A regional delivery service carries spare parts, medicine and tools to farms, islands and building sites. It needs a six-rotor cargo delivery drone with a closed load space. At some stops there is no clear ground to land on; there the goods must reach the ground while the rotors stay well above people. Elsewhere the drone lands and takes off with its load.

The operator must see the ground below and the way ahead. The crew must be able to arm and stop the drone from outside the rotors. A snagged load must not hold the aircraft captive. One person changes the batteries without tools.

The maker is a small metalworking shop. It cannot lay up carbon laminate, and has €5,000 for special tooling.

| Target or limit | Value |
|---|---|
| Volume | 40 a year |
| Payload | 30 kg, its centre up to 100 mm off the middle lengthwise and 60 mm sideways |
| Parcel loaded by hand | 400 × 250 × 200 mm |
| Take-off mass | 140 kg at most |
| Ground space, rotors turning | within 3.6 × 3.6 m |
| Hover with full payload | 8 minutes at least |
| Delivery without landing | rotors at least 5 m above the ground |
| Landing with full payload | 1.5 m/s sink rate |
| Batteries | 66 V nominal, for the existing chargers; 13 kg at most for each one lifted |
| Weather | 0 to 40 °C, splashing rain |
| Build cost | €45,000 |

# The design

**What the aircraft has to lift and survive**

I budget 85 kg without cargo, so 115 kg at take-off. Each rotor then hovers at 115 × 9.81 / 6 = 188 N, and I size the arms for twice that, 376 N. Case, legs and cargo together I take as 600 N.

**Design decisions**

1. **Propellers as large as the ground space allows.** I choose 1,016 mm. The nearest motors are 1,119 mm apart, which leaves 103 mm between tips, and the whole is 2,240 + 1,016 = 3,256 mm wide. Propellers of 1,200 mm in the same layout would need 3.8 m. Propellers of 762 mm would take a third more power, since power goes with 1/diameter.

2. **Direct-drive motors.** Ideal hover power is 188 N × 9.7 m/s = 1.8 kW a rotor. At 70 per cent efficiency and an estimated 3,400 rpm, that is 7.3 N m against 10 rated and 17 peak. A gearbox would add wear and parts for torque that the motor already has. Two 6002 bearings carry each shaft.

3. **Two battery packs.** Each is 66 V, 30 Ah and 11.3 kg. One double pack would weigh 22.6 kg, too much for one person. Four packs would bring take-off to 138 kg and leave no room for growth. At 60 per cent overall efficiency, hover takes 18 kW; 80 per cent of 3.96 kWh lasts 10 minutes.

4. **A case on a winch, docked in flight.** A fixed load bay cannot deliver from the hover. A load left hanging would swing and could not be landed on. So one line lowers the case, and four spring-loaded locks hold it under the belly in flight. Each lock takes 1.5 kN; at 2 g on only two locks, each sees 600 N.

5. **Legs on the case.** Legs on the airframe would have to hold the belly 795 mm up and straddle the case, which would still need feet. The price is that the aircraft cannot stand without its case.

**Bringing a turning, tilted case home**

6. **Winch.** The drum has a 30 mm core and takes 13 turns a layer. Docked, the line lies in the fourth layer, at a radius of 23.75 mm: 600 N × 0.02375 m = 14.3 N m, against 15 rated, 30 peak and a 30 N m brake. The load is estimated, but only the last metre needs this torque, well within the peak. The 2.5 mm line holds 5.8 kN. A level wind moves 2.5 mm a turn. With the line 10° aside it is pushed with 600 × sin 10° = 104 N plus friction, against 250 N rated. An electric cutter sheds a snagged load.

7. **Alignment in three stages.** Four lines would need four drums, so one line on a swivel must do, and the case can turn. The aircraft yaws to within 5°. Cargo off centre may tilt the case by an estimated 17°; its highest pins land on nylon guides and hold that corner down while the line draws the case level. A 102 mm roller on the winch runs down a valley in the lid. When the pins reach the funnels, 25 mm from home, the roller leaves about 15 mm of error at the pins; the funnels take 26.

**Frame and case in metal**

8. **Arms.** They are 55 × 1.2 mm tubes in 6061, each with a stay from the belly. Just outboard of the stay's collar, 376 N × 591 mm = 222 N m gives 83 MPa, against about 240 at yield. The lamp's 8 mm hole under the collar is a notch, whose fatigue has to be worked out. Without the stay, the root socket would take 345 N m. Slit sockets pass the rest into two 7075 plates, 63 mm apart.

9. **Case.** Milled corner joints would make a stiff frame, but the cost aim rules out that machining. For its walls, door and floor I use one 35 × 10 × 1 mm box section, sawn and riveted to 0.6 mm skins. A folded trough in the lid takes the winch and ties the legs together.

10. **Oil-damped struts.** A landing at 1.5 m/s brings 129 J, plus 91 J from 81 mm of sinking. Four springs, from 360 to 885 N over 70 mm, take 174 J. The dampers must average 164 N each; they start near 520 N. Skid bars tie the feet along the case. Across it, the legs' 20° lean still bends the struts; that stress must be calculated.

**Seeing, powering and stopping**

11. **Cameras.** A three-axis gimbal looks down and ahead. About 1 kg lying 10 mm off an axis takes 0.1 N m, against 0.35 rated on each. A radar watches the way ahead.

12. **Power.** An 800 A fuse and a contactor feed the plus busbar; a second bar takes the return. Each branch from the plus bar has its own fuse, reached through a belly hatch. A tail button and a radio receiver lie in series with the contactor's coil. Arm leads run inside the tubes; the gimbal's run through its hollow shafts.

**Making 40 a year**

- Plates, skins and covers: laser-cut and folded. Flanges go where rivets need them.
- Arms, stays and case bars: sawn from stock, and drilled where screws or rivets pass.
- Shafts, motor bases, docking sockets and struts: turned. Fits that must run true are cut in one chucking where they can be.
- Clamps and arm sockets: milled, with a slit that closes on the tube.
- Nose, cheeks, hoods, gimbal arms and shoes: printed in nylon powder, because their undercuts would need costly moulds.
- Canopy: ABS formed over one simple tool, so its sides lean inwards.
- Bought: stators and magnets, propellers, controllers, packs, winch gearmotor, locks, gimbal motors, cameras and most electronics.

**Assembly and service**

1. Build each motor, then its pod, and slide in the arm. Set it upright by its screw before closing the clamps.
2. Fit the power parts in the belly tub and rivet on the centre frame.
3. Slide in the arms, pin them and close the sockets. Connect the branch fuses through the hatch.
4. Fit tail, nose, stays, cross bars, docking sockets and winch, then canopy and mast.
5. Slide in the packs and fit the propellers.
6. Rivet the case walls flat, join them to the trough, close the lid, and add door, floor and legs.
7. Thread the line through its guide and the cutter, and splice it to the case's swivel.

In service, four thumb screws free the battery door and a plunger frees each pack. Two set screws free the mast and eight more screws the canopy, which lifts off when the leads to both are unplugged.

**Check against the brief**

- Volume, 40 a year: not shown. These processes suit it, but the hours for one aircraft must be set against the shop's; the canopy's tool is the main special one.
- Payload, 30 kg off centre: rotors met (at the worst corner, one rotor must give about 10 N more); docking to be tested.
- Parcel: met. The hatch is 562 × 245 mm clear, with about 330 mm between sill and trough. Docked with its door to the nose, the door opens only 65° and leaves a straight way in of about 160 mm. The parcel then goes in with its 250 mm side first and its leading edge tipped up by 20°. For its 200 mm height the hatch leaves 245 × cos 20° = 230 mm, and the door's stiffener, 270 mm out from the wall, leaves 160 × cos 20° + 270 × sin 20° = 243 mm.
- Take-off mass: not shown. I budget 115 kg; aluminium and nylon may bring it to about 128 kg, and the missing fixed legs come on top. The parts' masses must be totalled against 140; to be weighed.
- Ground space: met, 3,256 × 3,081 mm.
- Hover: 10 minutes estimated, or 9 at 128 kg; to be tested. At 140 kg it would be 7.7, so with fixed legs the aircraft must stay under 136 kg.
- Rotor height: met, 6.3 m with 5 m of line out. Taller obstacles are out of reach.
- Landing at 1.5 m/s: to be tested.
- Batteries: met, 66 V and 11.3 kg each, without tools.
- Weather: the packs have room for 25 K either way. Air flows through the fuselage, so it is only splash-proof; to be tested. How hot motors, controllers and packs run at 40 °C is still open and needs a heat sum.
- Seeing, arming and stopping: provided, the last two by radio from outside the rotors; the tail button lies among them. The top camera is fixed in its yoke.
- Snagged load: missed. The cutter frees the aircraft, which then has no legs to land on. Before release it needs fixed legs of its own, set under the arms outside the case and reaching lower than winch and gimbal; their weight, their landing load and their room beside a case that comes up turned and tilted have to be worked out, and a set-down without the case tried. The model doesn't have these legs yet. Nothing else releases the case, so it cannot be left with a customer.
- Build cost: not costed; parts and labour must be priced against €45,000. Sawn bars, repeated arm parts and mould-free shells serve it.
- Tooling: not costed; the canopy's tool needs a quote to compare with the €5,000.
- Labour: long bars and the tub's blank need their edges broken by hand.

design.py (build123d, millimetres) builds the pieces and their assembly, and ends with product, the parts list, where each made piece names the folder of its shop programs. Its other words: bodies: what moves as one, the first standing still; joins: how the copies of a body hold; joints: a tree, each at 0 in the pose drawn; stops: copies that meet at the end of a range; loops: pins that close a linkage; couples: gears, screws, belts and cables; followers: pushed along until they touch; springs: their two ends; cables: drawn only; order: each copy with the way it comes from, and how far; show: about six seconds of the product at work; carries: the load of its use; yearly: how many are made in a year; spec: the ratings, loads, sizes and flows of such a product; drives: what moves each axis; tools: tool points with their payload; balances: it walks, flies, swims or balances. Part 1 of 7:

FILE: design.py
"""Six-rotor cargo drone with a winched case.

The airframe's datum lies on the centre line, in the plane of the arms; the nose points to -y.
The case hangs on the winch line and carries the legs. To dock, the aircraft yaws to within 5 degrees of it, watching it with the gimbal camera,
and winds it up. The highest pins land on the guides round the sockets and slide to the funnels as the case comes level, while a roller on the winch
enters the well in the lid and takes out the last of the turn. Spring-loaded locks then take the four pins, and carry the case in flight and on landing.
"""
import math
from collections import defaultdict
from functools import cache

from build123d import *


# ---------------------------------------------------------------- standard parts
PITCH = {3: 0.5, 4: 0.7, 5: 0.8, 6: 1, 8: 1.25, 10: 1.5, 12: 1.75, 16: 2}
CLEAR = {3: 3.4, 4: 4.5, 5: 5.5, 6: 6.6, 8: 9}
CAP_HEAD = {3: (5.5, 3, 2.5), 4: (7, 4, 3), 5: (8.5, 5, 4), 6: (10, 6, 5), 8: (13, 8, 6)}  # ISO 4762: across, high, key
BUTTON_HEAD = {3: (5.7, 1.65, 2), 4: (7.6, 2.2, 2.5), 5: (9.5, 2.75, 3), 6: (10.5, 3.3, 4), 8: (14, 4.4, 5), 10: (17.5, 5.5, 6)}  # ISO 7380
PAN_HEAD = {2.2: (4.2, 1.8), 4.2: (8, 3.5)}  # tapping screws: across, high
PILOT = {2.2: 1.7, 4.2: 3.3}
NYLOC = {3: (5.5, 2.4, 4), 4: (7, 3.2, 5), 5: (8, 4.7, 6.2), 6: (10, 5.2, 7), 8: (13, 6.8, 9.2)}  # ISO 10511: flats, hexagon, whole height
CLINCH = {4: (5.4, 7.9, 2), 5: (6.4, 8.7, 2), 6: (8.7, 11, 4)}  # shank, body, height
CLINCH_SHANK, WASHER_T = 0.9, 1.6
SPACERS = {4: (6, 0.8), 5: (8, 1.3), 6: (9, 1.3), 8: (11, 1.4)}  # tube that keeps a screw from crushing what it clamps: diameter and wall
RIVET_D, RIVET_HOLE = 4.8, 4.9
LATCH_RIVET_D, LATCH_RIVET_HOLE = 4, 4.1

# ---------------------------------------------------------------- arms and rotors (pod frame: z on the motor axis, the arm along -x)
ARM_Z = 1200
MOTORS = {"front": (660, -1020), "side": (1120, 0), "rear": (720, 1045)}  # the right-hand three
BLADE_ANGLES = {("front", 1): 19, ("side", 1): -57, ("rear", 1): 4, ("front", -1): -27, ("side", -1): -26, ("rear", -1): 45}
ARM_D, ARM_WALL = 55, 1.2
ARM_TIP, ARM_ROOT = 40, -1010
SLEEVE_D, SLEEVE_WALL, SLEEVE_L = 58, 1.4, 298
COLLAR_X, COLLAR_W, COLLAR_D, COLLAR_PAD, COLLAR_PIN = -605, 28, 66, 36, -49
GLUE = 0.1  # bond line on the tubes
CLAMP_W, CLAMP_H, CLAMP_T, CLAMP_SLIT, CLAMP_BOLT = 80, 31.5, 10, 3, 34
CLAMP_BORE, CLAMP_LEAD, CLAMP_EAR, CLOCK_SCREW = ARM_D + 0.2, 0.8, 13.5, 4  # a slip fit until the slit is drawn shut; ear: its underside, below the axis
POD_CLAMPS, ROOT_CLAMPS, CROSS_BOLT = (-32, 32), (-998, -923), -960
SOCKET_L, SOCKET_WEB, SOCKET_R = ROOT_CLAMPS[1] - ROOT_CLAMPS[0] + CLAMP_T, (28, 31), 8.5  # web: its two faces
CROSS_HOLE = SPACERS[5][0] + 0.1
STAY_D, STAY_WALL = 16, 1
LUG_T, LUG_END, STAY_BOLT = 8, 8, 5.1
FORK_D, FORK_FLATS, FORK_SLOT, FORK_SHOULDER, FORK_END = 20, 16, 19, 27, 47
FORK = [(0, -LUG_END), (FORK_D / 2, -LUG_END, 1), (FORK_D / 2, FORK_SHOULDER, 1.5), (STAY_D / 2 - STAY_WALL - GLUE, FORK_SHOULDER),
        (STAY_D / 2 - STAY_WALL - GLUE, FORK_END, 0.8), (0, FORK_END)]
ANCHOR_D, ANCHOR_FOOT, ANCHOR_BASE, ANCHOR_PIN, ANCHOR_THREAD = 20, 28, 16, 30, 12
ANCHOR = [(0, 0), (ANCHOR_FOOT / 2, 0, 0.5), (ANCHOR_FOOT / 2, ANCHOR_BASE - 6), (ANCHOR_D / 2, ANCHOR_BASE - 2), (ANCHOR_D / 2, ANCHOR_PIN + LUG_END, 2), (0, ANCHOR_PIN + LUG_END)]
NAV_D, NAV_H, NAV_STUD = 36, 32, 10

POD_D, POD_BOTTOM, POD_TOP, POD_ARM_HOLE = 174, -38.5, 62, ARM_D + 0.6
POD_CAP_D, POD_CAP_T, POD_SCREW_R = 167, 1.2, 77
POD_DRAIN, POD_VENTS = 26, (6, 45, 8)  # vents: diameter, radius and count
POD_SPACER_L = CLAMP_H - POD_BOTTOM - POD_CAP_T - 0.1  # the cap's rim bears on the shell first
POD_SLOTS, POD_SLOT_D, POD_SLOT_ROWS = 24, 20, ((43, 8, 3.2), (52, 3, 5))  # rows: place, height, and how far the cutter plunges
POD_GROOVES, POD_GROOVE = (28, 57), (2, 0.4)
POD_BORES, POD_SHOULDER = (171.6, 169.6, 161.4), 6  # in the wall, at the shoulder, and at the lip
POD_SHELL = [(POD_CAP_D / 2 + 0.3, POD_BOTTOM), (POD_D / 2, POD_BOTTOM, 2.5),
             *[(POD_D / 2 - deep * POD_GROOVE[1], z + side * POD_GROOVE[0] / 2) for z in POD_GROOVES for deep, side in ((0, -1), (1, -1), (1, 1), (0, 1))],
             (POD_D / 2, POD_TOP, 0.3), (POD_BORES[0] / 2, POD_TOP, 0.3), (POD_BORES[0] / 2, CLAMP_H), (POD_BORES[1] / 2, CLAMP_H), (POD_BORES[1] / 2, CLAMP_H - POD_SHOULDER),
             (POD_BORES[0] / 2, CLAMP_H - POD_SHOULDER), (POD_BORES[0] / 2, POD_BOTTOM + 4),
             (POD_BORES[2] / 2, POD_BOTTOM + 4), (POD_BORES[2] / 2, POD_BOTTOM + POD_CAP_T), (POD_CAP_D / 2 + 0.3, POD_BOTTOM + POD_CAP_T)]
MOTOR_PLATE_T, MOTOR_PLATE_HUB, MOTOR_SPOKE_W, MOTOR_PLATE_BORE = 5, 70, 17, 28
FOOT_Z = CLAMP_H + MOTOR_PLATE_T
FOOT_D, FOOT_T, FOOT_PCD = 62, 11, 50  # four M6
BEARING_BORE, BEARING_D, BEARING_W, BEARING_INNER = 15, 32, 9, 20.4  # 6002-2RS
JOURNAL_D, BEARING_SEAT_D, RELIEF_D = BEARING_BORE + 0.005, BEARING_D + 0.02, BEARING_BORE - 0.2  # k5, and H7 with retaining compound; the shaft is eased between its journals
UPPER_BEARING_Z = 94
SPACER_L = UPPER_BEARING_Z - FOOT_Z - BEARING_W
BEARING_TOP = UPPER_BEARING_Z + BEARING_W
STATOR_BORE, STATOR_SEAT, STATOR_D, STATOR_Z, STATOR_H, STATOR_SLOTS, COIL_H = 40, 72, 160, 85, 14, 36, 20
MAGNETS, MAGNET_W, MAGNET_T, MAGNET_H, AIR_GAP = 42, 10, 2, STATOR_H + 2, 0.6
TOWER = [(BEARING_SEAT_D / 2, FOOT_Z, 0.5), (FOOT_D / 2, FOOT_Z, 0.5), (FOOT_D / 2, FOOT_Z + FOOT_T, 0.5), (21.5, FOOT_Z + FOOT_T), (21.5, STATOR_SEAT),
         (STATOR_BORE / 2 - 0.03, STATOR_SEAT), (STATOR_BORE / 2 - 0.03, BEARING_TOP + 3, 1), (14, BEARING_TOP + 3), (14, BEARING_TOP), (BEARING_SEAT_D / 2, BEARING_TOP)]
OUTER_SPACER = [(14.2, 0), (BEARING_D / 2 - 0.1, 0, 0.3), (BEARING_D / 2 - 0.1, SPACER_L, 0.3), (14.2, SPACER_L)]
INNER_SPACER = [(BEARING_BORE / 2 + 0.1, 0), (9.5, 0, 0.3), (9.5, SPACER_L, 0.3), (BEARING_BORE / 2 + 0.1, SPACER_L)]
CAN_BORE, CAN_BOTTOM, CAN_TOP = 171, POD_TOP + 1.5, 115
CAN = [(CAN_BORE / 2, CAN_BOTTOM), (POD_D / 2, CAN_BOTTOM, 0.4), (POD_D / 2, CAN_TOP), (CAN_BORE / 2, CAN_TOP, 0.3)]
BELL_WEB, BELL_TOP, PROP_Z, BELL_VENTS, BELL_VENT_D, BELL_VENT_R = 119.5, 122, 134, 8, 36, 55
BELL = [(BEARING_BORE / 2, BELL_WEB, 0.5), (83.5, BELL_WEB), (83.5, CAN_TOP - 8), (CAN_BORE / 2 - 0.04, CAN_TOP - 8, 0.6), (CAN_BORE / 2 - 0.04, CAN_TOP), (POD_D / 2, CAN_TOP),
        (POD_D / 2, BELL_TOP - 4), (POD_D / 2 - 4, BELL_TOP), (23, BELL_TOP), (23, PROP_Z, 0.5), (BEARING_BORE / 2, PROP_Z)]
PROP_D, PROP_BOSS_D, PROP_BOSS_H, PROP_PILOT, PROP_PCD, PROP_WASHER_T = 1016, 56, 16, 10, 32, 3  # propeller seat: 10 pilot, four M5 on 32
PROP_TOP = PROP_Z + PROP_BOSS_H + PROP_WASHER_T
SHAFT_FLANGE_D, SHAFT_FLANGE_T, SHAFT_END = 43, 5, FOOT_Z + 0.5
SHAFT_THREADS, SHAFT_HOLLOW = (20, 13), 68  # depths of the M10 below, the M5 above, and the M10's core hole
SHAFT = [(0, SHAFT_END), (JOURNAL_D / 2, SHAFT_END, 0.6), (JOURNAL_D / 2, FOOT_Z + BEARING_W), (RELIEF_D / 2, FOOT_Z + BEARING_W), (RELIEF_D / 2, UPPER_BEARING_Z),
         (JOURNAL_D / 2, UPPER_BEARING_Z), (JOURNAL_D / 2, BEARING_TOP), (9.5, BEARING_TOP), (9.5, BELL_WEB - SHAFT_FLANGE_T),
         (SHAFT_FLANGE_D / 2, BELL_WEB - SHAFT_FLANGE_T, 0.5), (SHAFT_FLANGE_D / 2, BELL_WEB, 0.5), (BEARING_BORE / 2 - 0.02, BELL_WEB), (BEARING_BORE / 2 - 0.02, PROP_Z - 1, 0.5),
         (PROP_PILOT / 2 - 0.02, PROP_Z - 1), (PROP_PILOT / 2 - 0.02, PROP_TOP - 0.5, 0.5), (0, PROP_TOP - 0.5)]
BLADE = [(18, 38, 13, 0), (67, 52, 11.5, 17), (116, 94, 9, 23), (165, 109, 8.2, 21), (214, 98, 7.3, 16), (263, 86, 6.5, 13), (312, 74, 5.7, 11), (361, 61, 4.9, 9.5), (410, 48, 4.1, 8.3),
         (459, 35, 3.3, 7.3), (PROP_D / 2, 20, 2.4, 6.5)]  # radius, chord, thickness, pitch angle
AEROFOIL = [(1, 0.06), (0.7, 0.36), (0.3, 0.58), (0.07, 0.36), (0, 0), (0.07, -0.28), (0.3, -0.42), (0.7, -0.24), (1, -0.06)]  # shares of chord and thickness
SPINNER_D, SPINNER_SKIRT, SPINNER_DOME_D, SPINNER_TOP, SPINNER_WALL, SPINNER_SLOTS = 100, 162, 78, 185, 2, 16
ESC_SIZE, ESC_Y, ESC_FINS, ESC_HOLES, ESC_TAB = (60, 15, 66), 50.5, (12, 1.5, 16), [(9, 0), (-9, 0)], 30  # fins: count, thickness and depth
RANGE_SIZE, RANGE_Y, RANGE_HOLES, RANGE_WINDOW = (44, 20, 24), -60, [(16, 0), (-16, 0)], 14

# ---------------------------------------------------------------- centre frame and shells (airframe datum)
PLATE_T, DECK_T = 2, 2.5
DECK_Z, LOWER_Z = CLAMP_H + DECK_T, -CLAMP_H - PLATE_T
TUB_T, TUB_R, TUB_X, TUB_FLOOR_X, TUB_KNEE, BELLY_Z, FLANGE_X = 1.2, 1.5, 250, 180, -165, -235, 274
FLOOR_Z = BELLY_Z + TUB_T
BULKHEAD_T, NOSE_Y, TUB_REAR = 1.2, -490, 480
TUB_FRONT = NOSE_Y + BULKHEAD_T
SEAM_X, SEAM_RIVETS, CANOPY_SCREWS = 263, (-470, -260, -110, 110, 260, 464), (-310, -180, 180, 435)
END_FLANGE, END_FIXINGS, NOSE_FIXINGS = (-140, 20), (-125, 5), (-125, -42)  # the nose's screws lie under the front arms, where a driver reaches them
POST_YS, POST_Z, POST_RIVETS = (-285, 285), (-160, 24), (-140, 4)
VENT_Y, VENT_Z, VENT_SIZE, VENT_T = 80, -98, (330, 112), 1.5
HOOD_PLAN, HOOD_Z, HOOD_WALL, HOOD_SCREWS = [(TUB_X + 0.1, 392), (297, 458), (297, 476)], (-200, -40), 2, ((466, -62), (466, -152))
BAR_Y, BAR_W, BAR_H, BAR_WALL, BAR_R, BAR_END = 370, 30, 20, 2, 2.5, 279  # the three cross bars under the belly
SIDE_ANCHOR_X, MID_BAR_BOLTS = 264, (-168, -45, 45, 168)
DOUBLER_T, DOUBLER_PAD, DOUBLER_ARM = 3, 14, (10, 45)  # inside the floor, over each outer bolt of the bars; pad: its reach from the bolt; arms: width and reach
DOCK_X, DOCK_TRAVEL, DOCK_L, DOCK_D, DOCK_BODY, DOCK_BORE, DOCK_SEAT, DOCK_FUNNEL = 168, 170, 36, 58, 40, 17, 4, (26, 9.5)  # funnel: radius and depth
DOCK_SOCKET = [(CLEAR[6] / 2, 0), (CLEAR[6] / 2, -DOCK_SEAT), (DOCK_BORE / 2, -DOCK_SEAT), (DOCK_BORE / 2, DOCK_FUNNEL[1] - DOCK_L), (DOCK_FUNNEL[0], -DOCK_L),
               (DOCK_D / 2, -DOCK_L, 0.5), (DOCK_D / 2, 3 - DOCK_L), (DOCK_BODY / 2, 4 - DOCK_L), (DOCK_BODY / 2, -11), (13, -4), (13, 0, 0.5)]
GUIDE_X, GUIDE_IN, GUIDE_OUT, GUIDE_T, GUIDE_COLLAR = 65, 85, 28, 3, 48  # the shoe round each socket: its reach to each side, inboard and outboard
GUIDE_RIBS, GUIDE_WINDOW = ((33, 72), (57, 88), (90, 80), (123, 88), (147, 72)), (22, -10)  # ribs: angle and reach; window for the lock and the switch: width and top
# a lock and a switch in each socket; their places are counted from its axis
LOCK_Z, LOCK_THREAD, LOCK_NOSE, LOCK_SEAT, LOCK_COLLAR, LOCK_BODY = -21.5, 10, 10.5, 18.5, 13.5, (20, 22, 58)  # body: diameter, start and end
LOCK_PIN_D, LOCK_TIP, LOCK_THROW, LOCK_PLAY = 6, 4.8, 5, 0.4  # play: under the docking pin's head
SWITCH_Z, SWITCH_THREAD, SWITCH_L, SWITCH_RECESS = -17.5, 8, 40, 0.3  # recess: its face lies just behind the bore, where the pin can't strike it
SWITCH_FACE = DOCK_BORE / 2 + SWITCH_RECESS
SWITCH_END = SWITCH_FACE + SWITCH_L
DOCK_LEADS, CUTTER_LEAD = ((0, -436), (0, 335)), (0, -35)  # where they enter the belly
PACK_SIZE, PACK_X, PACK_Z, PACK_REAR, PACK_LEAD = (150, 580, 90), 86, -225, 474.5, 8  # lead: the chamfer round its nose
PACK_GRIP, PACK_HANDLE = (116, 42, 70), 14  # the recess in its back
RIB_YS, RIB_T, RIB_X, RIB_TOP, RIB_SCREWS = (-60, 190, 440), 10, 177, -122, (-169, 0, 169)
SLIDE_SIZE, SLIDE_SCREWS = (16, RIB_YS[1] - RIB_YS[0] - RIB_T - 1, 12), 105  # a rail under each pack, from rib to rib
PLUNGER_X, PLUNGER_Y, PLUNGER_THREAD, PLUNGER_PIN, PLUNGER_THROW = 135, 460, (12, 1.5, 9), 6, 6  # thread: diameter, pitch and length
BLOCK_SIZE, BLOCK_SCREWS = (50, 30, 8), 17  # takes a pack's plunger, and ties the tail plate to the floor
DOOR_SIZE, DOOR_Z, DOOR_SCREWS = (400, 126), -175, (184, 30)
STOP_Z = -55
CANOPY_T, CANOPY_SHEET, CANOPY_R, CANOPY_REAR = 2, 2.5, 9, 482
CANOPY_FACETS = {"side": [(251, 0, DECK_Z), (251, 100, DECK_Z), (244, 0, DECK_Z + 100)], "shoulder": [(250, -490, 42), (250, 410, 134), (210, -490, 88)],
                 "top": [(0, -490, 102), (0, 410, 196), (200, -490, 80)], "tail": [(0, 462, DECK_Z), (100, 462, DECK_Z), (0, 425, 200)],
                 "front": [(0, -560, 0), (100, -560, 0), (0, -540, 100)], "base": [(0, 0, -40), (100, 0, -40), (0, 100, -40)]}
SPINE_FACETS = {"top": [(0, -390, 134), (0, 110, 182), (50, -390, 134)], "side": [(45, -390, 134), (45, 110, 182), (70, -390, 104)], "front": [(0, -350, 138), (50, -350, 138), (0, -415, 108)],
                "back": [(0, 110, 182), (50, 110, 182), (0, 150, 160)], "base": [(0, 0, 60), (100, 0, 60), (0, 100, 60)]}
WHIP_SPOT, BEACON_SPOT, PAD_D, WHIP_L, BEACON_H = (195, 385, 178), (148, 335, 177), 34, 550, 100
MAST_Y, MAST_D, MAST_WALL, MAST_TOP, PROBE_Z = -440, 22, 1.5, 400, 328
MAST_FOOT_T, MAST_FOOT_PCD, MAST_HOLE = 5, 46, 14
MAST_SOCKET, MAST_SET, MAST_PAD, MAST_PAD_D, CANOPY_HOLE = (31, 96), 89, (0, MAST_Y, 112), 46, 34  # the socket stands through the canopy
MAST_FOOT = [(MAST_HOLE / 2, 0), (30, 0, 0.5), (30, MAST_FOOT_T, 0.5), (MAST_SOCKET[0] / 2, MAST_FOOT_T), (MAST_SOCKET[0] / 2, MAST_SOCKET[1], 1),
             (MAST_D / 2 + GLUE, MAST_SOCKET[1], 0.5), (MAST_D / 2 + GLUE, MAST_FOOT_T), (MAST_HOLE / 2, MAST_FOOT_T)]
CUP_SEAT, CUP_H = 20, 36
MAST_CUP = [(MAST_D / 2 + GLUE, 0, 0.5), (27, 0), (30, 4), (31, 14), (37, 28), (37, CUP_H, 1), (8, CUP_H), (8, CUP_SEAT), (MAST_D / 2 + GLUE, CUP_SEAT)]
DISC_D, DISC_H = 178, 46
# electronics deck
DECK_UNITS = {"Vision computer": ((130, 70, 38), (0, -112), [(50, 0), (-50, 0)]), "Radio": ((60, 90, 24), (190, 122), [(0, 32), (0, -32)]),
              "RTK receiver": ((60, 90, 24), (-190, 122), [(0, 32), (0, -32)]), "Modem": ((50, 80, 18), (-200, -102), [(0, 28), (0, -28)]),
              "Stop receiver": ((50, 70, 22), (-120, -105), [(0, 24), (0, -24)])}
FLIGHT_SIZE, FLIGHT_EARS, DAMPER_D, DAMPER_H = (96, 62, 26), (58, 20), 15, 15
HUB_Y, HUB_SIZE, HUB_HOLES, STANDOFF_H, PCB_T, PCB_R = 112, (160, 112), [(x, y) for x in (-75, 0, 75) for y in (-51, 51)], 8, 1.6, 2
# belly floor
FLOOR_UNITS = {"Contactor": ((62, 90, 68), [(135, -297)], [(0, 36), (0, -36)]), "Main fuse": ((110, 40, 36), [(119, -196)], [(40, 0), (-40, 0)]),
               "Current sensor": ((70, 36, 26), [(-99, -195)], [(25, 0), (-25, 0)]), "Converter": ((60, 96, 28), [(-135, -290), (-135, -434), (74, -434)], [(0, 36), (0, -36)]),
               "Winch driver": ((60, 96, 32), [(137, -434)], [(0, 36), (0, -36)]), "Dock controller": ((56, 30, 24), [(0, -466)], [(20, 0), (-20, 0)])}
BUS_X, BUS_Y, BUS_T, BUS_POSTS, INSULATOR, FUSE_SIZE = 48, -268, 3, (-70, 70), (25, 40), (20, 19)
BUS_PLAN, BUS_TERMINALS = [(12, -80, 4), (22, -50, 4), (22, 50, 4), (12, 80, 4)], [(u, v) for v in (-36, -12, 12, 36) for u in (12, -12)]
BUS_Z = FLOOR_Z + INSULATOR[1]  # the bars' underside: all branch terminals and fuses look down, at the hatch
FUSE_HATCH, FUSE_COVER, FUSE_COVER_SCREWS = (150, 100), (182, 120), (83, 40)
PLUG_ANGLE, PLUG_SOCKET, PLUG_PINS, PLUG_SHROUD = (40, 70, 3, 240), (60, 24, 34), 14, (52, 24, 2, 17)
PLUG_GAP = 3  # from a locked pack's nose to its socket: 1.1 for 25 K of warmth or cold and 1 for the moulding, either way; the pins still reach 11 in
PLUG_Y = PACK_REAR - PACK_SIZE[1] - PLUG_GAP - PLUG_SOCKET[1]
BUFFER_X, BUFFER_D, BUFFER_L, BUFFER_THREAD = 38, 20, 30, 6  # a locked pack squeezes its buffer by 3, with 70 N
WINCH_LEADS = (45, 75)  # where they enter the belly

# ---------------------------------------------------------------- nose and cheeks (airframe datum)
SHELL_T, NOSE_R, NOSE_SEAM = 2.5, 7, 106
FACE_LOW, FACE_TOP = (102, -828, -216), (84, -845, -104)
CORNER_TOP, CHEEK_TOP, CHEEK_LOW = (150, -790, -92), (276, -520, 26), (270, -520, -232)
BROW, FOREHEAD, CREST, RIDGE = (80, -792, -10), (110, -680, 50), (214, NOSE_Y, 80), (0, NOSE_Y, 103)
KEEL = (246, NOSE_Y, -250)
TUNNEL = [(-190, -260), (-160, -216), (160, -216), (190, -260)]  # room for the gimbal to turn
SCOOP_X, SCOOP = 64, [(-880, -92), (-829, -92), (-796, -30), (-720, -30), (-520, 105), (-880, 105)]  # the channel up the forehead (y, z)
GRILLE, GRILLE_DEPTH = [(56, -6), (272, 88), (262, -120), (76, -96)], 14  # on the cheek: back from its front corner, and up
GRILLE_SLOT, GRILLE_PITCH, GRILLE_START = (38, 10), (44, 17), (96, -92)
BOSS_D, BOSS_L = 11, 15
NOSE_BOSSES = [((84, 76), 90), ((84, -200), 270)]  # place on the bulkhead, and the way of its web
CHEEK_BOSSES = [((135, 70), 90), ((205, -226), 270), *[((SEAM_X, z), 0) for z in NOSE_FIXINGS]]
PANEL, PANEL_T = [(91, -48, 8), (76, 48, 8)], 2
LENS_T, LONG_LENS, ROUND_LENS, LENS_PLAY = 3, (31, 11), 12, 0.1
LAMP_SIZE, LAMP_HOLES, LAMP_PITCH, LAMP_BOSS = (84, 20), 37, 22, 7
LEFT_LAMP, RIGHT_LAMP = (-60, 0, 90), (57, 0, 108)  # on the face: across, up, turn
EYE_D, EYE_THREAD, EYE_H = 58, 32, 9
FAN_SPOT, FAN_S, FAN_T, FAN_P, FAN_FLANGE, FAN_BORE, FAN_HUB = (170, -95), 80, 25, 71.5, 4, 76.4, 35
BULKHEAD_UNITS = {"Gimbal controller": ((70, 44, 14), (0, -165), [(25, 0), (-25, 0)])}
RADAR_SIZE, RADAR_FACE, RADAR_HOLES, RADAR_EAR = (64, 26, 16), (0, -796, -50), 41, (12, 3)  # right behind the channel's front wall, over the status bar; ear: width and thickness
PATCH_SIZE, PATCH_TAIL, PATCH_FLOOR, PATCH_CHEEK = (96, 21, 0.4), (-120, 85), (-50, -610), (135, 32)  # aerials stuck inside the shells, and their places
TOP_LEAD = (-572, 68)  # where it enters the nose
NOSE_LEADS = (0, 55)  # the opening for them in the bulkhead
SHELF_T = 6  # the nose's wall under the top camera
TOWER_Y, PEDESTAL_H, YOKE_T, YOKE_W = -758, 38, 2.5, 96
PEDESTAL = [(CLEAR[8] / 2, 0), (16, 0, 0.5), (16, PEDESTAL_H - 12), (26, PEDESTAL_H - 6), (26, PEDESTAL_H, 0.5), (CLEAR[8] / 2, PEDESTAL_H)]
YOKE_CHEEK = [(-26, 0), (26, 0), (26, 10), (128, 52, 12), (128, 92, 12), (44, 92, 8), (44, 48, 8), (-26, 16)]  # back from the pedestal, and up
YOKE_HOLES, YOKE_HOLE_D = ((2, 17), (34, 30), (66, 46)), 7
BARREL_D, BARREL_FRONT, BARREL_L, BARREL_Z, BARREL_SCREWS = 88, -872, 244, 72, (64, 104)
# ---------------------------------------------------------------- gimbal (its own frame: where roll and pitch cross)
GIMBAL = (0, -745, -332)
SERVO_D, SERVO_H, SERVO_PCD, SERVO_BORE, DUCT_D, STATOR_LEAD = 60, 24, 40, 9, 8, 11
YAW_FACE, YAW_ARM_T, YAW_ARM_W, ROLL_FACE, ARM_T, PITCH_FACE = 114, 12, 44, 100, 12, 80
ROLL_BLOCK = (-40, 42)  # front, and half height
YAW_STOP, ROLL_STOP = 165, 42  # each way, just past the ranges: without power the gimbal can't wring its leads
YAW_LUG, YAW_LUG_H, ROLL_LUG = (31, 37, 7), 8, (37, 47, 10)  # the yaw arm's two lugs: inner and outer radius, and half angle
GIMBAL_SWAY = 3  # room in the nose's floor for the dampers to give
MOUNT_T, MOUNT_SPOTS, MOUNT_RECESS = 3, (48, 40), 2.6
CAMERA_HALF, CAMERA_FRONT, CAMERA_BACK, CAMERA_H, CAMERA_WALL, CAMERA_HUMP = 78, -76, 60, 46, 2.5, (46, 40, 68)
CAMERA_CORNERS = (12, 24)  # front and rear; the round back passes under the yaw arm when the camera is rolled and pitched
CAMERA_LENS_D, CAMERA_LENS_Z, CAMERA_LENS_OUT, CAMERA_GLASS = 80, 10, 16, (56, 2)
CARD_SLOT = ((-52, 8), (20, 5))  # a recess in its side: place and size
MODULE_SIZE, MODULE_HOLES, LID_T, LID_SCREWS = (56, 100, 56), [(0, 30), (0, -30)], 3, ((-62, 39.5), (30, -38))
TRIM_D, TRIM_T, TRIM_Y = 56, 13, 28
TRIM = [(0, 0), (TRIM_D / 2, 0, 0.5), (TRIM_D / 2, TRIM_T, 0.5), (0, TRIM_T)]

# ---------------------------------------------------------------- winch (its own frame: z along the drum, to the right; y up)
LINE_D, LINE_OUT = 2.5, 5000  # braided polyethylene, 5.8 kN
DRUM_TURNS = 13  # in a layer; docked, the line fills three and a half, and so ends in the middle
DRUM_CORE, DRUM_FLANGE, DRUM_WIDTH, DRUM_CHEEK, DRUM_HUB, DRUM_WASHER_T = 30, 58, DRUM_TURNS * LINE_D, 4, 32, 3
DRUM_ENDS = (-DRUM_WIDTH / 2 - DRUM_CHEEK, DRUM_HUB)
LINE_R = DRUM_CORE / 2 + 2 * LINE_D
LINE_PER_DEGREE = math.radians(LINE_R)
WINCH_Z, WINCH_D, WINCH_WALL, WINCH_TUBE = -348, 92, 2, (40, 260)
WINCH_CLAMPS, BAND_W, BAND_T, NECK_T, PINCH_X, PINCH_Y, SLIT_W = (80, 206), 22, 3, 12, 14, 62, 6
EAR_T, NECK_X = 8, -13
WINCH_SHAFT, WINCH_KEY, GEAR_D, GEAR_L, GEAR_PILOT, GEAR_PCD = 16, (5, 20, 2), 80, 205, 50, 66  # key: wide, long, proud
DRUM = [(WINCH_SHAFT / 2, DRUM_ENDS[0], 0.5), (DRUM_FLANGE / 2, DRUM_ENDS[0], 1), (DRUM_FLANGE / 2, -DRUM_WIDTH / 2), (DRUM_CORE / 2, -DRUM_WIDTH / 2), (DRUM_CORE / 2, DRUM_WIDTH / 2),
        (DRUM_FLANGE / 2, DRUM_WIDTH / 2), (DRUM_FLANGE / 2, -DRUM_ENDS[0], 1), (DRUM_CORE / 2, -DRUM_ENDS[0]), (DRUM_CORE / 2, DRUM_HUB, 1), (WINCH_SHAFT / 2, DRUM_HUB, 0.5)]
PLUG_IN, HEAD_FACE = 14, 34
SPIGOT = WINCH_D / 2 - WINCH_WALL - 0.15
WINCH_HEAD = [(GEAR_PILOT / 2 + 0.05, HEAD_FACE), (WINCH_D / 2, HEAD_FACE, 3), (WINCH_D / 2, WINCH_TUBE[0]), (SPIGOT, WINCH_TUBE[0]), (SPIGOT, WINCH_TUBE[0] + PLUG_IN, 0.8),
              (GEAR_PILOT / 2 + 0.05, WINCH_TUBE[0] + PLUG_IN, 0.5)]
CAP_END, CAP_HOLLOW = 298, 26
ROLLER_Z, ROLLER_D, ROLLER_LIP, ROLLER_BEARING = WINCH_TUBE[1] + 7, 102, 3, (60, 69, 78, 10)  # it runs down the valley in the case's lid; 6812-2RS: bore, race, outside, width
ROLLER_END = ROLLER_Z + ROLLER_BEARING[3]
CAP_RING, ROLLER_RING = (58.2, 1, 3, 0.8), (80.4, 1.2, 4, 1)  # spiral rings that keep the bearing on the cap and the roller on the bearing: the groove's diameter and width, the ring's wall and thickness
RING_GAP = 12  # lets the roller's ring close enough to pass the mouth
CAP_SEAT, CAP_STUB, ROLLER_SEAT, ROLLER_MOUTH = ROLLER_BEARING[0] + 0.01, ROLLER_BEARING[0] - 0.1, ROLLER_BEARING[2] - 0.09, ROLLER_BEARING[2] + 0.2
WINCH_CAP = [(0, CAP_END - 3), (CAP_HOLLOW, CAP_END - 3), (CAP_HOLLOW, WINCH_TUBE[1]), (38, WINCH_TUBE[1]), (38, WINCH_TUBE[1] - PLUG_IN), (SPIGOT, WINCH_TUBE[1] - PLUG_IN, 0.8), (SPIGOT, WINCH_TUBE[1]),
             (WINCH_D / 2, WINCH_TUBE[1]), (WINCH_D / 2, ROLLER_Z - ROLLER_LIP - 1, 0.5), (32, ROLLER_Z - ROLLER_LIP - 1), (32, ROLLER_Z), (CAP_SEAT / 2, ROLLER_Z), (CAP_SEAT / 2, ROLLER_END),
             (CAP_RING[0] / 2, ROLLER_END), (CAP_RING[0] / 2, ROLLER_END + CAP_RING[1]), (CAP_STUB / 2, ROLLER_END + CAP_RING[1]), (CAP_STUB / 2, CAP_END, 2), (0, CAP_END)]
ROLLER = [(ROLLER_BEARING[2] / 2 - 2, ROLLER_Z - ROLLER_LIP), (ROLLER_D / 2, ROLLER_Z - ROLLER_LIP, 1), (ROLLER_D / 2, ROLLER_END + 4, 3), (ROLLER_MOUTH / 2, ROLLER_END + 4, 0.5),
          (ROLLER_MOUTH / 2, ROLLER_END + ROLLER_RING[1]), (ROLLER_RING[0] / 2, ROLLER_END + ROLLER_RING[1]), (ROLLER_RING[0] / 2, ROLLER_END), (ROLLER_SEAT / 2, ROLLER_END),
          (ROLLER_SEAT / 2, ROLLER_Z), (ROLLER_BEARING[2] / 2 - 2, ROLLER_Z)]
CAP_LEADS, CAP_HOLE = ((-14, 8), (12, -12)), 10
GUARD_D, GUARD_BORE, GUARD_END, GUARD_FLANGE, GUARD_SCREWS = 66, DRUM_FLANGE + 2, -33, (86, 4), (38, (15, 105, 150, 225))  # screws: radius and angles
GUARD_SLOT = (-15, 4)  # where the line comes out underneath
FAIR_TOP, FAIR_L, FAIR_D, FAIR_HEAD, FAIR_THROAT = 34, 22, 20, (24, 3), 5  # top: below the drum's axis
FAIR_BELL = 6  # radius of its two mouths
FAIRLEAD = [(FAIR_THROAT / 2, 0), (FAIR_HEAD[0] / 2, 0, 0.5), (FAIR_HEAD[0] / 2, -FAIR_HEAD[1]), (FAIR_D / 2, -FAIR_HEAD[1]), (FAIR_D / 2, -FAIR_L, 0.5), (FAIR_THROAT / 2, -FAIR_L)]
CUTTER_D, CUTTER_EYE, CUTTER_ENDS, CUTTER_EAR = 10, FAIR_THROAT + 1, (-12, 40), (16, 2)  # ends: from the line; ear: reach and thickness
# level wind: a carriage behind the drum leads the fairlead from cheek to cheek; its two rods and its actuator lie on one circle
WIND_R, WIND_BAND, WIND_FROM, ROD_ANGLES, PUSH_ANGLE = 42, 15, -60, (-40, 50), 78
WIND_TRAVEL, WIND_W, WIND_FOOT_W, WIND_BOSS_L = (DRUM_WIDTH - LINE_D) / 2 + 1, 22, 26, 13  # travel: each way, with 1 to spare; boss: lengthens the bearing on the upper rod
WIND_FOOT = [(-22, -FAIR_TOP - FAIR_HEAD[1], 2), (-22, 3 - FAIR_TOP - FAIR_L, 2), (14, 3 - FAIR_TOP - FAIR_L, 6), (27, -41), (21, -FAIR_TOP - FAIR_HEAD[1])]
WIND_ROD_D, WIND_ROD_LS, WIND_BUSH = 8, (65, 80), (10, 10)  # bush: outside and length
PUSH_FACE, PUSH_D, PUSH_L, PUSH_ROD_D, PUSH_EAR = HEAD_FACE - WIND_ROD_LS[1] - 3, 26, 80, 8, (19, 3)  # ear: reach and thickness

# ---------------------------------------------------------------- case (on a wall: u across, v above the floor, w out from the skin)
CASE_TURN = -15
CASE_X, CASE_Y, CASE_BOTTOM, CASE_TOP = 368, 400, 184, 736
SKIN_T, SKIN_R = 0.6, 1
RAIL_W, RAIL_T, RAIL_WALL, RAIL_R = 35, 10, 1, 1.5
SPLIT, WALL_TOP = CASE_BOTTOM + RAIL_W, CASE_TOP - SKIN_T  # the floor is a pallet that latches on at SPLIT
LOW_V, CROSS_V, TOP_V, UNDER_TOP = CASE_BOTTOM + RAIL_W / 2, 387.5, CASE_TOP - RAIL_W / 2, CASE_TOP - RAIL_W
STILE_U, LATCH_U, SIDE_LATCH_U, SIDE_END = 314.5, 266, 305, CASE_Y + RAIL_T - RAIL_W
END_LIP, SIDE_LIP, CORNER_LIP = 60, 28, 70  # flanges of the skins
FITTING_T, CAP_SIZE, CAP_RIVET, TAG_SIZE, TAG_SLOT, TAG_T = 1.5, 46, 24, (100, 32), (62, 16), 2
DOOR_TAG_U, SIDE_TAG_U, STILE_RIVETS, SMALL_STILE_RIVETS = 37, 50, (620, 495, 290), (540, 450)
DOOR_U, DOOR_BOTTOM, DOOR_TOP, HATCH = 295, 407, 735, (282, 425, 672)  # hatch: half width, sill and head
SEAL_T, SEAL_W, SEAL_WALL, SEAL_GAP, DOOR_SWING = 4, 6, 0.8, 2.8, 100
TRIM_GRIP, TRIM_WALL, SILL = 3.5, 1, (294, 379, 421, 15, 1)  # trim on the hatch's edges; sill: half length, foot, top, depth and thickness
STIFFENER_U, STIFFENER_V, UPRIGHT_RIVETS, SMALL_RIVETS = 278, 450, (630, 515, 436), (682, 578, 478)
DOOR_FACE, DOOR_RAIL_V = SEAL_GAP + SKIN_T, DOOR_TOP - RAIL_W / 2
HINGE_AXIS, HINGE_W, HINGE_T, KNUCKLE_R, STRAP_L, HINGE_RIVET, LEAF_RIVET = (743, 19), 48, 2.5, 6.5, 117, 13, CASE_Y - BAR_Y  # axis: v and w
BOLT_SECTION, BOLT_LIFT, BOLT_TIP, BOLT_LOOP, BOLT_THROW, BOLT_RIVET, KEEP_RIVET = (14, 5), 3, 32.5, 90, 16, 18, (9, 456)
TOGGLE_L, TOGGLE_W, TOGGLE_T, TOGGLE_REACH, TOGGLE_HOLES = 90, 30, 1.5, 33, (-13, -44)  # toggle latch 90 x 30 and its catch plate
TOGGLE_BAIL, TOGGLE_PIVOT, TOGGLE_BAIL_PIVOT, TOGGLE_WIRE, CATCH_HOLES = (2.1, 4.9), 10, (-8, 7.4), 3.5, (11, 9)
TOGGLE_V = LOW_V + TOGGLE_REACH - TOGGLE_BAIL[0]
COVER_SIZE, COVER_V, COVER_DEPTH, COVER_BEVEL, COVER_SCREWS = (290, 132), 296, 32, 17, (112, 36)
LOGGER_SIZE, LOGGER_HOLES, LOGGER_W = (70, 44), (31, 18), 20
WELL_X, WELL_Y, WELL_FLOOR, WELL_T, WELL_LIP = 338, 55, 580, 1, 24  # takes the winch when docked
VALLEY_FOOT, VALLEY_Y, VALLEY_NOTCH = 681, 284, 0.9  # the lid falls to the well from both ends; notch: how far up the slope the sheet runs on to the side walls
WELL = [(WELL_Y, WELL_FLOOR), (WELL_Y, VALLEY_FOOT), (VALLEY_Y, WALL_TOP - WELL_T), (VALLEY_Y + WELL_LIP, WALL_TOP - WELL_T)]
WELL_END, DAM_T, DAM_W, SCUPPER = 363, 6, 8, (-32, 590)
GUSSET_V, GUSSET_RIVETS = (410, 572, 660), [(x, z) for x in (200, 272, 344) for z in (596, 646)]  # foot, top at the wall, and top on the well
GUSSET = [(CASE_X - 1, GUSSET_V[0], 2), (CASE_X - 1, GUSSET_V[1], 2), (357, GUSSET_V[1], 4), (357, GUSSET_V[2], 8), (186, GUSSET_V[2], 8), (186, WELL_FLOOR, 8), (335, GUSSET_V[0], 8)]
BACKER, BACKER_L, BACKER_SCREW = (30, 5), 126, (52, 18)  # angle: leg and wall; screw: along it, and off the wall
BEAM, BEAM_END, CLEAT_L, CLEAT_RIVET = (20, 30, 1.5, 2), 366, 28, (7.5, 12)  # box section under the docking pins
CLEAT_U = BAR_Y - BEAM[0] / 2 - CLEAT_RIVET[1]
LIFT_PLATE, LIFT_RIVETS, EYE_TOP, EYE_RING, EYE_WIRE, SPLICE_L = (90, 100, 5), (32, 38), 605, 12, 4.4, 14
LID_RAIL, LID_RAIL_X, LID_RAIL_Y, LID_RAIL_RIVETS = (20, 2), 362, 356, (-325, -210, -110, 110, 210, 325)
LID_BLOCK, LID_BLOCK_L, LID_BLOCK_RIVET = (318, 346), 42, 11  # the blocks on the lid's corners
DOCK_FLANGE, DOCK_PIN_H, DOCK_RIVET = ARM_Z + BELLY_Z - BAR_H - DOCK_L - DOCK_TRAVEL - CASE_TOP, 28, 15
DOCK_PIN_D, DOCK_NECK = DOCK_BORE - 1, (9, 14, DOCK_FLANGE + DOCK_L + LOCK_Z + LOCK_PIN_D / 2 + LOCK_PLAY)  # the neck that the lock enters: diameter, foot and top
DOCK_DOME = 5  # the height of its round tip, which slides on the guide
DOCK_PIN = [(0, 0), (DOCK_D / 2, 0, 0.5), (DOCK_D / 2, DOCK_FLANGE, 0.5), (DOCK_PIN_D / 2, DOCK_FLANGE), (DOCK_PIN_D / 2, DOCK_NECK[1]), (DOCK_NECK[0] / 2, DOCK_NECK[1]),
            (DOCK_NECK[0] / 2, DOCK_NECK[2]), (DOCK_PIN_D / 2, DOCK_NECK[2]), (DOCK_PIN_D / 2, DOCK_PIN_H), (0, DOCK_PIN_H)]
FLOOR_BAR_Y, FLOOR_BAR_X, FLOOR_RIVETS, LASH_X, MAT_SIZE, MAT_R = 130, 366, (-200, 0, 200), 325, (680, 220, 10), 10
CRUSH_D = 10  # sleeves in the floor bars, under the lashing rings
# bars: start, end, and the direction of each end's cut (0 level, 90 upright)
END_BARS = {"Stile": ((STILE_U, SPLIT), (STILE_U, CASE_TOP), 0, 0), "Corner bar": ((CASE_X - RAIL_W / 2, SPLIT), (CASE_X - RAIL_W / 2, CASE_TOP - FITTING_T), 0, 0),
            "Crossbar": ((RAIL_W / 2 - STILE_U, CROSS_V), (STILE_U - RAIL_W / 2, CROSS_V), 90, 90), "Latch bar": ((LATCH_U, SPLIT), (LATCH_U, CROSS_V - RAIL_W / 2), 0, 0)}
DOOR_BARS = {"Door rail": ((-DOOR_U, DOOR_RAIL_V), (DOOR_U, DOOR_RAIL_V), 90, 90), "Door upright": ((0, DOOR_BOTTOM), (0, DOOR_TOP - RAIL_W), 0, 0),
             "Door brace": ((124, DOOR_TOP - RAIL_W), (DOOR_U, 505), 0, 90)}
MAIN_BRACE, CROSS_BRACE = ((-348, UNDER_TOP), (-100, 428)), ((-62, UNDER_TOP), (-SIDE_END, 378))
SIDE_BARS = {"Side stile": ((SIDE_END + RAIL_W / 2, SPLIT), (SIDE_END + RAIL_W / 2, CASE_TOP - FITTING_T), 0, 0), "Side rail": ((-SIDE_END, TOP_V), (SIDE_END, TOP_V), 90, 90),
             "Side upright": ((0, SPLIT), (0, UNDER_TOP), 0, 0), "Main brace": (*MAIN_BRACE, 0, 90),
             "Short brace": ((RAIL_W / 2, 655), (110, 536), 90, 38), "Long brace": ((88, UNDER_TOP), (SIDE_END, 455), 0, 90)}
PALLET_BARS = {"Pallet end rail": ((-CASE_X, LOW_V), (CASE_X, LOW_V), 90, 90), "Pallet side rail": ((FITTING_T - CASE_Y - RAIL_T, LOW_V), (CASE_Y + RAIL_T - FITTING_T, LOW_V), 90, 90)}

# ---------------------------------------------------------------- legs (a strut's z runs down from its top bolt; its x is square to the legs' plane)
LEG_TOP, LEG_U, LEG_LEAN, LEG_SPREAD, LEG_L, STROKE = (396, 0, 500), 62, 20, 33, 565, 70
HEAD_BOLT, TONGUE_T, TONGUE_PLAY, TONGUE_L, BRACKET_T = 46, 18, 0.3, 85, 3  # the strut swings on its lower bolt
LEG_SWING = math.degrees(math.asin((LEG_L - HEAD_BOLT) * math.sin(math.radians(LEG_SPREAD)) / (LEG_L - HEAD_BOLT - STROKE))) - LEG_SPREAD  # the skid holds the feet at their distance
HEAD_HOLE, HEAD_SLOT = SPACERS[8][0] + 0.1, 2 * HEAD_BOLT * math.sin(math.radians(LEG_SWING / 2))  # the upper bolt's slot stops that swing
SLOT_SIZE = (HEAD_SLOT + SPACERS[8][0] + 0.02, HEAD_HOLE + 0.2)
BRACKET = [(0, -28, 10), (52, -70, 8), (104, -70, 8), (160, -5, 10), (160, 26, 8)]
WEDGE_U, WEDGE_V, WEDGE_SCREWS, WEDGE_THREAD = (53, 97), (446, 514), (75, (496, 456)), 12
STRUT_D, STRUT_BORE, BORE_END, STRUT_END, GLAND_THREAD = 30, 22.5, 146, 338, (26, 1.5, 16)  # thread: diameter, pitch, length
CHAMBER_D, CHAMBER_END, ORIFICE_D, ORIFICE_T, PISTON_FLATS = 20.8, 92, 2.5, 6, 20.5  # oil stands up to the orifice, and air in the chamber over it
WAIST, WAIST_RAMP, SLIM_D = (145, STRUT_END - 26), 4, 28  # inside the spring
THREAD_END, THREAD_CORE = STRUT_END - GLAND_THREAD[2] - 3, GLAND_THREAD[0] - GLAND_THREAD[1]  # the gland's ring passes the crests 0.6 clear
SEAL_CONE = (THREAD_END - 3, THREAD_END - 6)  # squeezes that ring into the bore
UPPER_SEAT, LOWER_SEAT, CUP_D, CUP_FLOOR, CUP_SPIGOT = 135, 372, 62, 4, (43, 6)
CUP_DEPTHS, CUP_BORE = (52, 60), 48  # the lower cup's floor and its end, below the spring
COIL_D, COIL_WIRE, COILS, COIL_FREE = 56, 6, 14, 285

ROD_D, ROD_TOP, ROD_END, PISTON_L, GLAND_TOP, GLAND_END = 16, 241, 484, 17, 260, STRUT_END + 8
ROD_CLIP, BODY_CLIP = (15.2, 1, 2.2, 3.7, 3.4, 3.3, 1.7), (28.6, 1.5, 3.5, 5, 4, 4.2, 2)  # DIN 471, 16 and 30: groove, thickness, back, lug height and width, gap, plier hole
BUMP_T = LOWER_SEAT + CUP_DEPTHS[0] - GLAND_END - STROKE
BODY_CLIP_Z = UPPER_SEAT - CUP_FLOOR - BODY_CLIP[1]
STRUT = [(0, -16), (STRUT_D / 2, -16, 3), (STRUT_D / 2, BODY_CLIP_Z - 0.05), (14.3, BODY_CLIP_Z - 0.05), (14.3, BODY_CLIP_Z + 1.55), (STRUT_D / 2, BODY_CLIP_Z + 1.55),
         (STRUT_D / 2, WAIST[0]), (SLIM_D / 2, WAIST[0] + WAIST_RAMP), (SLIM_D / 2, WAIST[1] - WAIST_RAMP), (STRUT_D / 2, WAIST[1]), (STRUT_D / 2, STRUT_END, 0.4),
         (GLAND_THREAD[0] / 2, STRUT_END), (GLAND_THREAD[0] / 2, THREAD_END), (THREAD_CORE / 2, THREAD_END), (THREAD_CORE / 2, SEAL_CONE[0]), (STRUT_BORE / 2, SEAL_CONE[1]), (STRUT_BORE / 2, BORE_END),
         (STRUT_BORE / 2 - 0.15, BORE_END), (STRUT_BORE / 2 - 0.15, BORE_END - 0.5), (CHAMBER_D / 2, BORE_END - 0.75), (CHAMBER_D / 2, CHAMBER_END), (0, CHAMBER_END)]
ORIFICE = [(ORIFICE_D / 2, BORE_END), (STRUT_BORE / 2 - 0.03, BORE_END, 0.5), (STRUT_BORE / 2 - 0.03, BORE_END + ORIFICE_T, 0.3), (ORIFICE_D / 2, BORE_END + ORIFICE_T)]
GLAND_BORE, GLAND_TAIL, GLAND_FLATS, RING_GROOVE = 16.1, 23.8, 27, 2.6
ROD_RINGS, ROD_RING_ROOT, GLAND_RING, GLAND_RING_ROOT = (GLAND_END - 4, GLAND_END - 18), 19.4, SEAL_CONE[1] - 5, 19.2  # the rod's wiper and seal, and the gland's seal
GLAND = [(GLAND_BORE / 2, GLAND_TOP), (STRUT_BORE / 2 - 0.1, GLAND_TOP, 0.6),
         *[(r, GLAND_RING + s * RING_GROOVE / 2) for r, s in ((STRUT_BORE / 2 - 0.1, -1), (GLAND_RING_ROOT / 2, -1), (GLAND_RING_ROOT / 2, 1), (STRUT_BORE / 2 - 0.1, 1))],
         (STRUT_BORE / 2 - 0.1, STRUT_END - GLAND_THREAD[2]), (GLAND_THREAD[0] / 2, STRUT_END - GLAND_THREAD[2], 0.6), (GLAND_THREAD[0] / 2, STRUT_END - 3),
         (GLAND_TAIL / 2, STRUT_END - 3), (GLAND_TAIL / 2, STRUT_END), (STRUT_D / 2, STRUT_END), (STRUT_D / 2, GLAND_END, 1), (GLAND_BORE / 2, GLAND_END),
         *[(d / 2, z + s * RING_GROOVE / 2) for z in ROD_RINGS for d, s in ((GLAND_BORE, 1), (ROD_RING_ROOT, 1), (ROD_RING_ROOT, -1), (GLAND_BORE, -1))]]
CLIP_Z, ROD_THREAD = LOWER_SEAT + CUP_DEPTHS[1], (12, 20)
ROD = [(0, ROD_TOP), (ROD_D / 2, ROD_TOP, 0.6), (ROD_D / 2, CLIP_Z - 0.05), (7.6, CLIP_Z - 0.05), (7.6, CLIP_Z + 1.05), (ROD_D / 2, CLIP_Z + 1.05), (ROD_D / 2, ROD_END, 0.6),  # groove: DIN 471
       (4.7, ROD_END), (4.7, ROD_END + 3), (ROD_THREAD[0] / 2, ROD_END + 3), (ROD_THREAD[0] / 2, ROD_END + ROD_THREAD[1], 1), (0, ROD_END + ROD_THREAD[1])]
PISTON_RECESS, PISTON_SEAT = 16.5, ROD_TOP - 7
PISTON = [(CLEAR[8] / 2, ROD_TOP), (GLAND_BORE / 2, ROD_TOP), (GLAND_BORE / 2, GLAND_TOP), (STRUT_BORE / 2 - 0.1, GLAND_TOP, 0.6),
          (STRUT_BORE / 2 - 0.1, ROD_TOP - PISTON_L, 0.6), (PISTON_RECESS / 2, ROD_TOP - PISTON_L), (PISTON_RECESS / 2, PISTON_SEAT), (CLEAR[8] / 2, PISTON_SEAT)]
# the spring bears on z = 0 of each cup
UPPER_CUP = [(STRUT_D / 2 + 0.1, CUP_SPIGOT[1], 0.4), (CUP_SPIGOT[0] / 2, CUP_SPIGOT[1], 1), (CUP_SPIGOT[0] / 2, 0), (CUP_D / 2, 0, 1), (CUP_D / 2, -43, 0.6), (CUP_D / 2 - 2, -43),
             (CUP_D / 2 - 2, -CUP_FLOOR), (STRUT_D / 2 + 0.1, -CUP_FLOOR)]
LOWER_CUP = [(GLAND_BORE / 2, CUP_DEPTHS[1], 0.4), (CUP_D / 2, CUP_DEPTHS[1], 1), (CUP_D / 2, -CUP_FLOOR, 0.6), (COIL_D / 2 + 0.4, -CUP_FLOOR, 0.5), (COIL_D / 2 + 0.4, 0), (CUP_BORE / 2, 0),
             (CUP_BORE / 2, 6), (CUP_D / 2 - 3, 6), (CUP_D / 2 - 3, CUP_DEPTHS[0] - 2), (CUP_BORE / 2, CUP_DEPTHS[0] - 2), (CUP_BORE / 2, CUP_DEPTHS[0]), (GLAND_BORE / 2, CUP_DEPTHS[0])]
FOOT_EYE_D, FOOT_EYE_FLATS, FOOT_EYE_NECK, FOOT_PIN_D = 24, 21.6, 512, 10
FOOT_EYE = [(0, ROD_END), (FOOT_EYE_D / 2, ROD_END, 3), (FOOT_EYE_D / 2, LEG_L + 10, 4), (0, LEG_L + 10)]
SKID_W, SKID_H, SKID_WALL, SKID_DROP, SKID_OVER, SHOE_BOLT = 25, 40, 1.5, 24, 42, 28  # drop: from the pins to its back
FOOT_PIN = [(0, -SKID_W / 2 - 4), (FOOT_PIN_D / 2 - 0.03, -SKID_W / 2 - 4, 0.5), (FOOT_PIN_D / 2 - 0.03, -SKID_W / 2 - 1.25), (4, -SKID_W / 2 - 1.25), (4, -SKID_W / 2 - 0.2),  # groove: DIN 6799
            (FOOT_PIN_D / 2 - 0.03, -SKID_W / 2 - 0.2), (FOOT_PIN_D / 2 - 0.03, SKID_W / 2), (8, SKID_W / 2), (8, SKID_W / 2 + 4, 1), (0, SKID_W / 2 + 4)]
SHOE_W, SHOE_WALL, SOLE_T, SHOE, SHOE_SEATS = 56, 4, 3, [(-35, 3), (130, 3), (130, 32, 6), (52, 85, 8), (-12, 85, 8), (-35, 68, 8)], 20  # along the skid from the pin, and above the floor
SHOE_PLAY = 0.6  # over the skid's flanges, whose back bears on the pocket's floor

# ---------------------------------------------------------------- leads (airframe datum)
POWER_D, PACK_LEAD_D, MAIN_LEAD_D, SIGNAL_D, THIN_D = 7, 9, 14, 4, 2.5  # silicone leads of 16, 25 and 70 mm2; the thin ones have several cores
ARM_RISE, LEAD_OFFSET = {"front": 95, "side": 60, "rear": 130}, 11  # where the power leads come up, on the arm's line
LEAD_RISE, COAX_D = 32, 2  # how far from its terminal a branch lead comes up; the aerials' leads
HUB_TOP = DECK_Z + STANDOFF_H + PCB_T
HUB_ROW, HUB_PITCH, HUB_GAP, HUB_SIDE, HUB_COLUMN = 47, 15, 13, 72, 64
# the hub board's sockets from left to right, and from front to rear
HUB_FRONT = ["supply A", "supply B", "left fan", "belly sensors", "vision", "nose", "contactor", "right fan"]
HUB_REAR = ["front left", "side left", "rear left", "stop", "beacon", "rear right", "side right", "front right"]
HUB_LEFT, HUB_RIGHT = ["dock", "modem", "arming", "probe", "receiver"], ["winch", "flight A", "flight B", "radio"]


# ================================================================ modelling helpers
UP = (Align.CENTER, Align.CENTER, Align.MIN)
DOWN = (Align.CENTER, Align.CENTER, Align.MAX)
CUT = Mode.SUBTRACT
SIDES = (1, -1)
THROUGH = 3000


def sin(degrees):
    return math.sin(math.radians(degrees))


def cos(degrees):
    return math.cos(math.radians(degrees))


def at(origin, z=(0, 0, 1), x=None):
    return Plane(origin, x_dir=x, z_dir=z).location


def ring(radius, count, start=0):
    return [(radius * cos(start + 360 * k / count), radius * sin(start + 360 * k / count)) for k in range(count)]


def quad(x, y):
    return [(x, y), (-x, y), (-x, -y), (x, -y)]


def mirrored(half):
    """A whole outline from its right half."""
    return [*half, *[(-p[0], *p[1:]) for p in reversed(half) if p[0]]]


def outline(points, plane=Plane.XY):
    """A polygon; a third number rounds that corner."""
    with BuildSketch(plane) as sketch:
        Polygon(*[p[:2] for p in points], align=None)
        for radius in sorted({p[2] for p in points if len(p) > 2}):
            corners = [p for p in points if p[2:] == (radius,)]
            fillet([v for v in sketch.vertices() if any(math.dist((v.X, v.Y), p[:2]) < 1e-4 for p in corners)], radius)
    return sketch.sketch


def prism(points, start, end, plane=Plane.XY, mode=Mode.ADD):
    """An outline, extruded from start to end along the plane's normal."""
    extrude(outline(points, plane.offset(start)), end - start, dir=plane.z_dir, mode=mode)


def chamfered(section):
    """A half section (r, z); a third number chamfers that corner."""
    points = []
    for before, p, after in zip([section[-1], *section], section, [*section[1:], section[0]]):
        if len(p) == 2:
            points.append(p)
        else:
            points += [tuple(a + (b - a) * p[2] / math.dist(p[:2], q[:2]) for a, b in zip(p[:2], q[:2])) for q in (before, after)]
    return points


def turned(section, mode=Mode.ADD):
    revolve(outline(chamfered(section), Plane.XZ), Axis.Z, mode=mode)


def shifted(points, by, closed=False):
    """The polyline moved to its left."""
    pairs = list(zip(points, [*points[1:], points[0]] if closed else points[1:]))
    normals = [((a[1] - b[1]) / math.dist(a, b), (b[0] - a[0]) / math.dist(a, b)) for a, b in pairs]
    corners = zip([normals[-1] if closed else normals[0], *normals], normals if closed else [*normals, normals[-1]])
    return [tuple(p[i] + by * (m[i] + n[i]) / (1 + m[0] * n[0] + m[1] * n[1]) for i in (0, 1)) for p, (m, n) in zip(points, corners)]


def folded(points, thickness, radius):
    """The section of a bent sheet that lies to the left of the polyline; radius is the inside one."""
    other = shifted(points, thickness)
    near, far = [points[0]], [other[0]]
    for a, b, c, q in zip(points, points[1:], points[2:], other[1:]):
        left = (b[0] - a[0]) * (c[1] - b[1]) > (b[1] - a[1]) * (c[0] - b[0])
        near.append((*b, radius + thickness * left))
        far.append((*q, radius + thickness * (not left)))
    return [*near, points[-1], other[-1], *reversed(far)]


def drill(d, places, depth=None):
    """Holes along -z of each place: to a depth, or through all."""
    with Locations(*places):
        if depth:
            Cylinder(d / 2, depth, align=DOWN, mode=CUT)
        else:
            Cylinder(d / 2, THROUGH, mode=CUT)


def tap(d, places, depth):
    """Blind threads along -z of each place, with the core hole three pitches deeper."""
    drill(d, places, depth)
    drill(d - PITCH[d], places, depth + 3 * PITCH[d])


def female(d, start, end, pitch=None):
    return {"male": False, "d": d, "pitch": pitch or PITCH[d], "from": list(start), "to": list(end)}


def male(d, start, end, pitch=None):
    return {**female(d, start, end, pitch), "male": True}


def facet(a, b, c, inside):
    """The plane through three corners, facing away from a point inside."""
    a, normal = Vector(a), (Vector(b) - Vector(a)).cross(Vector(c) - Vector(a))
    return Plane(a, z_dir=normal if normal.dot(a - Vector(inside)) > 0 else -normal)


def faceted(facets, radius, grow=0):
    """A convex body with rounded edges, symmetric about x = 0, from the facets of its right half."""
    flip = lambda v: (-v.X, v.Y, v.Z)
    both = [*facets, *[Plane(flip(f.origin), z_dir=flip(f.z_dir)) for f in facets if abs(f.z_dir.X) > 1e-6]]
    with BuildPart() as core:
        Box(4000, 4000, 4000)
        for plane in both:
            split(bisect_by=plane.offset(-radius), keep=Keep.BOTTOM)
        offset(amount=radius + grow, kind=Kind.ARC)
    return core.part
